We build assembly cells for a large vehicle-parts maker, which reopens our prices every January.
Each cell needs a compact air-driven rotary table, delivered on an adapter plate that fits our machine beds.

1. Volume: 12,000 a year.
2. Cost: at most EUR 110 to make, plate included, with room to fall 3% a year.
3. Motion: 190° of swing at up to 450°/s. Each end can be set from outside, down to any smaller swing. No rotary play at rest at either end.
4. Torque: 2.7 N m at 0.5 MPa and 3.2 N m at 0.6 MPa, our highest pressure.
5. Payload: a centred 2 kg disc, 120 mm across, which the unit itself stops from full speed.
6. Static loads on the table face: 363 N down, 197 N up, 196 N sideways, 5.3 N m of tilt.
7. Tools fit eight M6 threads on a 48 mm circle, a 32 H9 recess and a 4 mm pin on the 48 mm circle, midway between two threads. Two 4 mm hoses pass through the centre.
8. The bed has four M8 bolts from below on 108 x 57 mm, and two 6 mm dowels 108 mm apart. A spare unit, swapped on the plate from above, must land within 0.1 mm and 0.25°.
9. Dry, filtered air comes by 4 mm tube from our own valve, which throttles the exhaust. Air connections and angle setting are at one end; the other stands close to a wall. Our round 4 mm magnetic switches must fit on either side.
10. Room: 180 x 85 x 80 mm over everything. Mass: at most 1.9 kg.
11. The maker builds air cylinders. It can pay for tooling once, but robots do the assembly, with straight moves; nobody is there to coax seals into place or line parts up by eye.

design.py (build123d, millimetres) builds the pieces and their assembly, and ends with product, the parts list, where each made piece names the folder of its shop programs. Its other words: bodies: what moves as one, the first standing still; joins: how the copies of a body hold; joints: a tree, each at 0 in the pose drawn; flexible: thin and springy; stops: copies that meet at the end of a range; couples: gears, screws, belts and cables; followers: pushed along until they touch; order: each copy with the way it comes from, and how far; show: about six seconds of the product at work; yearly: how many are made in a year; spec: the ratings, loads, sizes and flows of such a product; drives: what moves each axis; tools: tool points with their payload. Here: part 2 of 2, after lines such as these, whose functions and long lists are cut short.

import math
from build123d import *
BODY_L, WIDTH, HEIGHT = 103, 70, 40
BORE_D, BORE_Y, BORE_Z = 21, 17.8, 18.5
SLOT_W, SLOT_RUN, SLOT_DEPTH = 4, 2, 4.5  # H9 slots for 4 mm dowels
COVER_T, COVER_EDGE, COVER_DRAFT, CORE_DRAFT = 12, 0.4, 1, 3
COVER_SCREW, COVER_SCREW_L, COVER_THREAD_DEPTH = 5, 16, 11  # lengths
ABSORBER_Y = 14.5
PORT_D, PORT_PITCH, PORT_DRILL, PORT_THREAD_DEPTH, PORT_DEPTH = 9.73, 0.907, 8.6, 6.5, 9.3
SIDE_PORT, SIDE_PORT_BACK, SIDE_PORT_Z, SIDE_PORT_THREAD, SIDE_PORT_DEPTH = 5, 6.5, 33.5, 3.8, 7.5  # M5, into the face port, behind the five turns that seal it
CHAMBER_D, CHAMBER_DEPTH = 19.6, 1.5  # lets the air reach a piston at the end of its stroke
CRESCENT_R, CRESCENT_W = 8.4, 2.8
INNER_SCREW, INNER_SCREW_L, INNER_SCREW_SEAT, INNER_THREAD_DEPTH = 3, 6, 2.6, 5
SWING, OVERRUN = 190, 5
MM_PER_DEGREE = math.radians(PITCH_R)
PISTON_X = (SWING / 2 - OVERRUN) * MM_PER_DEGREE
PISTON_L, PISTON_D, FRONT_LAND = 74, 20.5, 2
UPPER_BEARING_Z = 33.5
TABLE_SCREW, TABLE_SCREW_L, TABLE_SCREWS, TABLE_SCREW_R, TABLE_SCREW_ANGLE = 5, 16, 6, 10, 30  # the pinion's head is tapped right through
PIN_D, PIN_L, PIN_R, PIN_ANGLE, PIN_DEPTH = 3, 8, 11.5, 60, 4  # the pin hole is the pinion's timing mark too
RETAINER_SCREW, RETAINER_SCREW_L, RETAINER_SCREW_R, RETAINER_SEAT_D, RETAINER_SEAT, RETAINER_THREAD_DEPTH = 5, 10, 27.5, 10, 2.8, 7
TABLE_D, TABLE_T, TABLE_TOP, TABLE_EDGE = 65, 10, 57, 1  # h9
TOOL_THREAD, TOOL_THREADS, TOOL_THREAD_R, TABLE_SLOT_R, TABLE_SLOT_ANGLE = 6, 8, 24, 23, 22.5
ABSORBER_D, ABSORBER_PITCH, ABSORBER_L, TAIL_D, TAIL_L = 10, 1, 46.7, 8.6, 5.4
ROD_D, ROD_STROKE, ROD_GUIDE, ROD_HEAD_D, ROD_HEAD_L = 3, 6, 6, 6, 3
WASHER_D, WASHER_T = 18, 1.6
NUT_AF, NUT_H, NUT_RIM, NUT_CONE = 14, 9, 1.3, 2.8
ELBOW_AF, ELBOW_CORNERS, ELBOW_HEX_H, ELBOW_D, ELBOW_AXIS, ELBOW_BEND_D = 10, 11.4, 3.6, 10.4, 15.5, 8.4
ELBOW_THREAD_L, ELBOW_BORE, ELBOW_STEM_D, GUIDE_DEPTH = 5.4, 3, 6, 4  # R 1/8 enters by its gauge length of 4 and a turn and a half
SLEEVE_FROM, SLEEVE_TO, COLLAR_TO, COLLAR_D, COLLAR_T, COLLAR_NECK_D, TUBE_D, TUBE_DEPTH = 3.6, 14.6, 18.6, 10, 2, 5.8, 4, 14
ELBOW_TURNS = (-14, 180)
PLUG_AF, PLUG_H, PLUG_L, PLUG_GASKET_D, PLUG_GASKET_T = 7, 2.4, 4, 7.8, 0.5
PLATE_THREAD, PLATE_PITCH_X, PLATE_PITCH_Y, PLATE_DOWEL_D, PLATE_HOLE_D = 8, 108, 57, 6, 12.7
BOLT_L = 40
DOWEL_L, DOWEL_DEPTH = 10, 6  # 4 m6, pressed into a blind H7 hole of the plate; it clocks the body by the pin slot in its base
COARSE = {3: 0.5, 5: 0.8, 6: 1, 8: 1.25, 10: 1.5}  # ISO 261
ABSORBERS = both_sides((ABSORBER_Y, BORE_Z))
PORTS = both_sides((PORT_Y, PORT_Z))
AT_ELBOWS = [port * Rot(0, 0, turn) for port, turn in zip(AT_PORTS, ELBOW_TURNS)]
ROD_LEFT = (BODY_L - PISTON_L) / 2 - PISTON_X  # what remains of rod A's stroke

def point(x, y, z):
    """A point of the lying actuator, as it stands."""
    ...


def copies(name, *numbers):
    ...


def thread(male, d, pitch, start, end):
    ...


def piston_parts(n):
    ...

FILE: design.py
def setting_joints(n, side):
    """To set an end angle, the elbow is swung aside, the lock nut run back and the absorber screwed in."""
    absorber, port = ABSORBERS[n - 1], PORTS[n - 1]
    way, at = (1 if side == "A" else -1), point(-BODY_L / 2, *absorber)
    # The elbow swivels from one side of the absorber round to the other.
    toward = math.degrees(math.atan2(absorber[1] - port[1], port[0] - absorber[0])) - ELBOW_TURNS[n - 1]
    clear = math.degrees(math.asin((ELBOW_D + ABSORBER_D) / 2 / math.dist(port, absorber)))
    first = (toward + clear) % 360 - 360
    aside = {f"swivel {side}": 90 * way}
    return [
        {"name": f"swivel {side}", "type": "hinge", "on": "frame", "moves": f"elbow {side}", "at": point(-BODY_L / 2, *port), "axis": TO_FRONT, "range": [first, first + 360 - 2 * clear]},
        {"name": f"setting {side}", "type": "screw", "on": "frame", "moves": f"absorber {side}", "at": at, "axis": TO_REAR, "pitch": ABSORBER_PITCH, "range": [0, SETTING],
         "after": {**aside, f"lock {side}": SETTING, "table": MIDDLE}, "holds_by": [f"Lock nut-{n}", f"Seal washer-{n}"]},
        {"name": f"lock {side}", "type": "screw", "on": f"absorber {side}", "moves": f"nut {side}", "at": at, "axis": TO_FRONT, "pitch": ABSORBER_PITCH, "range": [0, NUT_OFF],
         "after": aside, "comes_out": True, "holds_by": [f"Lock nut-{n}", f"Seal washer-{n}"]},
    ]


def piston_steps(n, side, outward):
    """The piston goes in from the front, its rear seat bare, and the rear seal follows from the rear: each seal enters heel first, and none crosses the pinion's window."""
    return [
        {"group": f"piston {side}", "steps": [
            {"put": [f"Rack piston-{n}"]},
            {"put": [f"Wear ring-{2 * n - 1}"], "from": TO_FRONT, "travel": 15},
            {"put": [f"Wear ring-{2 * n}"], "from": TO_REAR, "travel": 15},
            {"put": [f"Piston seal-{2 * n - 1}"], "from": TO_FRONT, "travel": 12},
            {"put": [f"Magnet-{n}"], "from": outward, "travel": 10},
        ]},
        {"put": [f"@piston {side}"], "from": TO_FRONT, "travel": 110},
        {"put": [f"Piston seal-{2 * n}"], "from": TO_REAR, "travel": 40},
        {"put": [f"Push nut-{n}"], "from": TO_REAR, "travel": 40},
    ]


TO_FRONT, TO_REAR, TO_TOP, TO_BASE, TO_A, TO_B = [0, 0, 1], [0, 0, -1], [0, 1, 0], [0, -1, 0], [-1, 0, 0], [1, 0, 0]
ELBOW_UNIT = "push-in elbow fitting, R 1/8 with sealant, to 4 mm tube"
WASHER_UNIT = "bonded seal washer M10, NBR in a steel ring"
ABSORBER_UNIT = "hydraulic shock absorber M10x1, 6 mm stroke, with return spring"
CW_END = OVERRUN - SWING
SIDES = [(1, "A"), (2, "B")]
MIDDLE = OVERRUN - SWING / 2
SETTING = 360 * (BODY_L - PISTON_L) / 2 / ABSORBER_PITCH  # each absorber screws in by half the stroke, 6.5 deg of swing a turn
NUT_OFF = 360 * (ABSORBER_L - COVER_T - WASHER_T) / ABSORBER_PITCH
CHAMBER_X = (BODY_L + CHAMBER_DEPTH) / 2
STROKE = [CW_END * MM_PER_DEGREE, OVERRUN * MM_PER_DEGREE]

product = {
    "name": "Pneumatic rotary table on an adapter plate",
    "yearly": 12000,
    "pieces": {
        "Body": {"folder": "body", "material": "aluminium 6063-T6", "finish": "aluminium"},
        "Adapter plate": {"folder": "adapter_plate", "material": "aluminium 6061-T6", "finish": "aluminium"},
        "Centring ring": {"folder": "centring_ring", "material": "free-cutting steel 11SMnPb30", "finish": "blackened steel"},
        "Front cover": {"folder": "front_cover", "material": "aluminium A380", "finish": "#6e6a66 nickel",
                        "threads": [{"male": False, "d": ABSORBER_D, "pitch": ABSORBER_PITCH, "from": [x, y, COVER_T], "to": [x, y, CHAMBER_DEPTH]} for x, y in ABSORBERS]},
        "Rear cover": {"folder": "rear_cover", "material": "aluminium A380", "finish": "#6e6a66 nickel"},
        "Inner plate": {"folder": "inner_plate", "material": "aluminium A380", "finish": "aluminium"},
        "Front gasket": {"folder": "front_gasket", "material": "rubber NBR", "finish": "black rubber"},
        "Rear gasket": {"folder": "rear_gasket", "material": "rubber NBR", "finish": "black rubber"},
        "Passage seal": {"folder": "passage_seal", "material": "rubber NBR", "finish": "black rubber"},
        "Rack piston": {"folder": "rack_piston", "material": "stainless steel 303", "finish": "stainless steel"},
        "Piston seal": {"folder": "piston_seal", "material": "rubber NBR", "finish": "black rubber"},
        "Wear ring": {"folder": "wear_ring", "material": "acetal (POM)", "finish": "white plastic", "flexible": True},
        "Push nut": {"folder": "push_nut", "material": "stainless spring steel 301", "finish": "stainless steel", "flexible": True},
        "Pinion": {"folder": "pinion", "material": "alloy steel 42CrMo4", "finish": "blackened steel"},
        "Retainer": {"folder": "retainer", "material": "aluminium 6061-T6", "finish": "aluminium"},
        "Table": {"folder": "table", "material": "aluminium 6061-T6", "finish": "aluminium"},
        "Magnet": {"bought": "bonded ferrite segment magnet for a 21 mm piston", "material": "ferrite", "finish": "#3a3a3a plastic", "grams": 1.2},
        "Lower bearing outer ring": {"bought": "BEARING 6802"},
        "Lower bearing inner ring": {"bought": "BEARING 6802"},
        "Upper bearing outer ring": {"bought": "deep groove ball bearing 6906ZZ, 30 x 47 x 9", "material": "bearing steel 100Cr6", "finish": "steel", "grams": 32},
        "Upper bearing inner ring": {"bought": "deep groove ball bearing 6906ZZ, 30 x 47 x 9", "material": "bearing steel 100Cr6", "finish": "steel", "grams": 18},
        "Cover screw": {"bought": f"ISO4762 M{COVER_SCREW}x{COVER_SCREW_L}", "finish": "stainless steel"},
        "Table screw": {"bought": f"ISO4762 M{TABLE_SCREW}x{TABLE_SCREW_L}", "finish": "stainless steel"},
        "Mounting bolt": {"bought": f"ISO4762 M{PLATE_THREAD}x{BOLT_L}", "finish": "zinc steel"},
        "Retainer screw": {"bought": f"ISO7380 M{RETAINER_SCREW}x{RETAINER_SCREW_L}", "finish": "blackened steel"},
        "Inner plate screw": {"bought": f"ISO7045 M{INNER_SCREW}x{INNER_SCREW_L}", "finish": "zinc steel"},
        "Parallel pin": {"bought": f"ISO2338 {PIN_D}x{PIN_L}"},
        "Plate dowel": {"bought": f"ISO2338 {SLOT_W}x{DOWEL_L}"},
        "Shock absorber": {"bought": ABSORBER_UNIT, "material": "steel", "finish": "#85827d nickel", "grams": 19,
                           "threads": [thread(True, ABSORBER_D, ABSORBER_PITCH, 0, ABSORBER_L - TAIL_L)]},
        "Absorber rod": {"bought": ABSORBER_UNIT, "material": "steel", "finish": "chrome", "grams": 1.3},
        "Seal washer": {"bought": WASHER_UNIT, "material": "steel", "finish": "blackened steel", "grams": 1.4},
        "Seal washer lip": {"bought": WASHER_UNIT, "material": "rubber NBR", "finish": "black rubber", "grams": 0.15},
        "Lock nut": {"bought": "flanged hexagon nut M10x1, 14 across flats", "material": "steel", "finish": "nickel", "grams": 7,
                     "threads": [thread(False, ABSORBER_D, ABSORBER_PITCH, 0, NUT_H)]},
        "Port plug": {"bought": "slotted hexagon port plug M5", "material": "brass", "finish": "nickel", "grams": 1.4,
                      "threads": [thread(True, SIDE_PORT, COARSE[SIDE_PORT], 0, -PLUG_L)]},
        "Plug gasket": {"bought": "sealing washer M5, NBR on stainless steel", "material": "rubber NBR", "finish": "black rubber", "grams": 0.1},
        "Elbow base": {"bought": ELBOW_UNIT, "material": "brass", "finish": "brass", "grams": 6, "threads": [thread(True, PORT_D, PORT_PITCH, 0, -ELBOW_THREAD_L)]},
        "Elbow body": {"bought": ELBOW_UNIT, "material": "PBT", "finish": "#e6e4d6 plastic", "grams": 2},
        "Elbow guide": {"bought": ELBOW_UNIT, "material": "stainless steel 304", "finish": "stainless steel", "grams": 0.5},
        "Elbow collar": {"bought": ELBOW_UNIT, "material": "acetal (POM)", "finish": "#f2702a plastic", "grams": 0.3},
        "Name plate": {"bought": "self-adhesive foil name plate", "material": "PET", "finish": "#d8d8d8 plastic", "grams": 0.05},
    },
    "bodies": {
        "frame": ["Body-1"],
        "table": ["Table-1", "Pinion-1", "Parallel pin-1", "Upper bearing inner ring-1", "Lower bearing inner ring-1", *copies("Table screw", *range(1, TABLE_SCREWS + 1))],
        "piston A": piston_parts(1),
        "piston B": piston_parts(2),
        **{f"absorber {side}": [f"Shock absorber-{n}"] for n, side in SIDES},
        **{f"rod {side}": [f"Absorber rod-{n}"] for n, side in SIDES},
        **{f"nut {side}": [f"Lock nut-{n}"] for n, side in SIDES},
        **{f"elbow {side}": [f"Elbow {part}-{n}" for part in ("body", "guide", "collar")] for n, side in SIDES},
    },
    "joins": [
        ["Name plate-1", "Body-1", "glue"],
        ["Upper bearing inner ring-1", "Pinion-1", "press"],
        ["Centring ring-1", "Adapter plate-1", "press"],
        ["Plate dowel-1", "Adapter plate-1", "press"],
        *[[f"Push nut-{n}", f"Rack piston-{n}", "press"] for n in (1, 2)],
        *[[f"Elbow guide-{n}", f"Elbow body-{n}", "press"] for n in (1, 2)],
    ],
    "joints": [
        {"name": "table", "type": "hinge", "on": "frame", "moves": "table", "at": point(0, 0, UPPER_BEARING_Z), "axis": TO_TOP, "range": [CW_END, OVERRUN]},
        {"name": "piston A", "type": "slide", "on": "frame", "moves": "piston A", "at": point(-PISTON_X, BORE_Y, BORE_Z), "axis": TO_FRONT, "range": STROKE},
        {"name": "piston B", "type": "slide", "on": "frame", "moves": "piston B", "at": point(PISTON_X, -BORE_Y, BORE_Z), "axis": TO_REAR, "range": STROKE},
        *[joint for n, side in SIDES for joint in setting_joints(n, side)],
        {"name": "rod A", "type": "slide", "on": "absorber A", "moves": "rod A", "at": point(-BODY_L / 2, ABSORBER_Y, BORE_Z), "axis": TO_FRONT, "range": [ROD_LEFT - ROD_STROKE, ROD_LEFT]},
        {"name": "rod B", "type": "slide", "on": "absorber B", "moves": "rod B", "at": point(-BODY_L / 2, -ABSORBER_Y, BORE_Z), "axis": TO_FRONT, "range": [0, ROD_STROKE]},
    ],
    "couples": [{"follows": f"piston {side}", "drive": "table", "ratio": MM_PER_DEGREE, "between": [f"Rack piston-{n}", "Pinion-1"]} for n, side in SIDES],
    "followers": [{"joint": f"rod {side}", "between": [f"Absorber rod-{n}", f"Rack piston-{n}"], "toward": -1} for n, side in SIDES],
    "stops": [
        {"joint": "table", "at": OVERRUN, "between": ["Rack piston-1", "Shock absorber-1"]},
        {"joint": "table", "at": CW_END, "between": ["Rack piston-2", "Shock absorber-2"]},
    ],
    # The one axis is the table. Each piston pushes with 173 N at 0.5 MPa, 8.75 from the axis, and the pinion adds the two:
    # less a tenth for friction, that is 2.7 N m (3.2 at 0.6 MPa). Throttles at the valve set 0.2 to 0.7 s for 90 degrees.
    # There is no current, cable or board: air comes through the two elbows from a five-port valve outside.
    "drives": [{"joint": "table", "by": ["Body-1", "Rack piston-1"], "rated": 2.7, "peak": 3.2, "speed": 450, "brake": False}],
    # The absorbers set the payload: 0.116 J into a stop is 0.0037 kg m2 at 450 deg/s, a centred disc of 2 kg and 120 across.
    # The air's push comes on top: they must be rated for 2.6 J a stop, and none is chosen for that yet, so this payload is missed.
    # The bearings take more, 196 N across and 363 N down; those ratings stand under "loads".
    "tools": [{"on": "Table-1", "at": point(0, 0, TABLE_TOP), "payload_kg": 2}],
    # Seals, bores and teeth are greased. Retainer, table and cover screws are set with thread locker, the table's at 2.4 N m. Each unit is run and tested for leaks
    "order": [
        {"put": ["Body-1"]},
        {"put": ["Lower bearing outer ring-1", "Lower bearing inner ring-1"], "from": TO_TOP, "travel": 45},
        # Each piston rides in on a mandrel, whose pin in the nose holds the rack inwards and whose shoulder stops on the body's front end:
        # nose A 0.8 behind it, nose B 28.2, so that the second tooth of each rack is on the centre line. The mandrels back the push nuts,
        # and stay until the pinion is in.
        *piston_steps(1, "A", TO_A),
        *piston_steps(2, "B", TO_B),
        {"put": ["Pinion-1"], "from": TO_TOP, "travel": 45},  # held with its pin hole at PIN_ANGLE, which turns a tooth gap to each rack
        {"put": ["Upper bearing outer ring-1", "Upper bearing inner ring-1"], "from": TO_TOP, "travel": 15},  # a drift through the base backs the pinion
        {"put": ["Retainer-1"], "from": TO_TOP, "travel": 10},
        {"put": copies("Retainer screw", 1, 2, 3, 4), "from": TO_TOP, "travel": 20},
        {"group": "rear cover", "steps": [
            {"put": ["Rear cover-1"]},
            {"put": ["Passage seal-1"], "from": TO_FRONT, "travel": 10},
            {"put": ["Inner plate-1"], "from": TO_FRONT, "travel": 10},
            {"put": ["Inner plate screw-1"], "from": TO_FRONT, "travel": 15},
            {"put": ["Rear gasket-1"], "from": TO_FRONT, "travel": 5},
        ]},
        {"put": ["@rear cover"], "from": TO_REAR, "travel": 10},
        {"put": copies("Cover screw", 5, 6, 7, 8), "from": TO_REAR, "travel": 25},
        {"group": "front cover", "steps": [{"put": ["Front cover-1"]}, {"put": ["Front gasket-1"], "from": TO_REAR, "travel": 5}]},
        {"put": ["@front cover"], "from": TO_FRONT, "travel": 10},
        {"put": copies("Cover screw", 1, 2, 3, 4), "from": TO_FRONT, "travel": 25},
        {"put": ["Parallel pin-1"], "from": TO_TOP, "travel": 15},
        {"put": ["Table-1"], "from": TO_TOP, "travel": 15},
        {"put": copies("Table screw", *range(1, TABLE_SCREWS + 1)), "from": TO_TOP, "travel": 25},
        *[{"put": [f"Shock absorber-{n}", f"Absorber rod-{n}"], "from": TO_FRONT, "travel": 25} for n in (1, 2)],
        *[{"put": [f"Seal washer-{n}", f"Seal washer lip-{n}"], "from": TO_FRONT, "travel": 40} for n in (1, 2)],
        {"put": copies("Lock nut", 1, 2), "from": TO_FRONT, "travel": 40},
        *[{"put": [f"{part}-{n}"], "from": outward, "travel": 8} for n, outward in ((1, TO_A), (2, TO_B)) for part in ("Plug gasket", "Port plug")],
        *[{"put": [f"Elbow {part}-{n}" for part in ("base", "body", "guide", "collar")], "from": TO_FRONT, "travel": 45} for n in (1, 2)],
        {"put": ["Name plate-1"], "from": TO_B, "travel": 5},
        {"group": "plate", "steps": [{"put": ["Adapter plate-1"]}, {"put": ["Centring ring-1", "Plate dowel-1"], "from": TO_TOP, "travel": 10}]},
        {"put": ["@plate"], "from": TO_BASE, "travel": 10},
        {"put": copies("Mounting bolt", 1, 2), "from": TO_TOP, "travel": 55},
    ],
    "show": [
        {"move": {"table": CW_END}, "seconds": 1.4},
        {"move": {"table": OVERRUN}, "seconds": 1.4},
        {"move": {"table": CW_END}, "seconds": 1.4},
        {"move": {"table": 0}, "seconds": 1.4},
    ],
    "spec": {
        "grams": 1290 + 340,
        "size": [161.7, 75.4, 69.7],
        "mates": [["Table-1", "PCD 48"], ["Body-1", "holes 84"], ["Adapter plate-1", "M8"]],
        "work": [{"drive": "piston A", "by": "fluid", "out": "table", "travel": SWING, "newtons": 2700, "rated": 346}],
        "loads": [
            {"on": "Table-1", "newtons": 363, "way": TO_BASE}, {"on": "Table-1", "newtons": 197, "way": TO_TOP}, {"on": "Table-1", "newtons": 196, "way": TO_REAR},
            {"on": "Table-1", "newtons": 221, "way": TO_BASE, "at": point(TOOL_THREAD_R, 0, TABLE_TOP)},  # 5.3 N m of tilt
            {"joint": "table", "newton_metres": 3.6}, {"in": "Body-1", "bar": 6}],
        # Port A feeds the front of piston A and the rear of piston B, port B the other two chambers.
        # Each flow ends in its chamber, and the air leaves by the way it came
        "flows": [
            {"of": "air", "bar": 6, "in": list((elbow * Pos(COLLAR_TO - 2, 0, ELBOW_AXIS)).position), "out": chamber, "bore": 0.8}
            for elbow, side in zip(AT_ELBOWS, (1, -1))
            for chamber in (point(-CHAMBER_X, side * (BORE_Y + CRESCENT_R), BORE_Z), point(CHAMBER_X, -side * BORE_Y, BORE_Z))],
    },
}
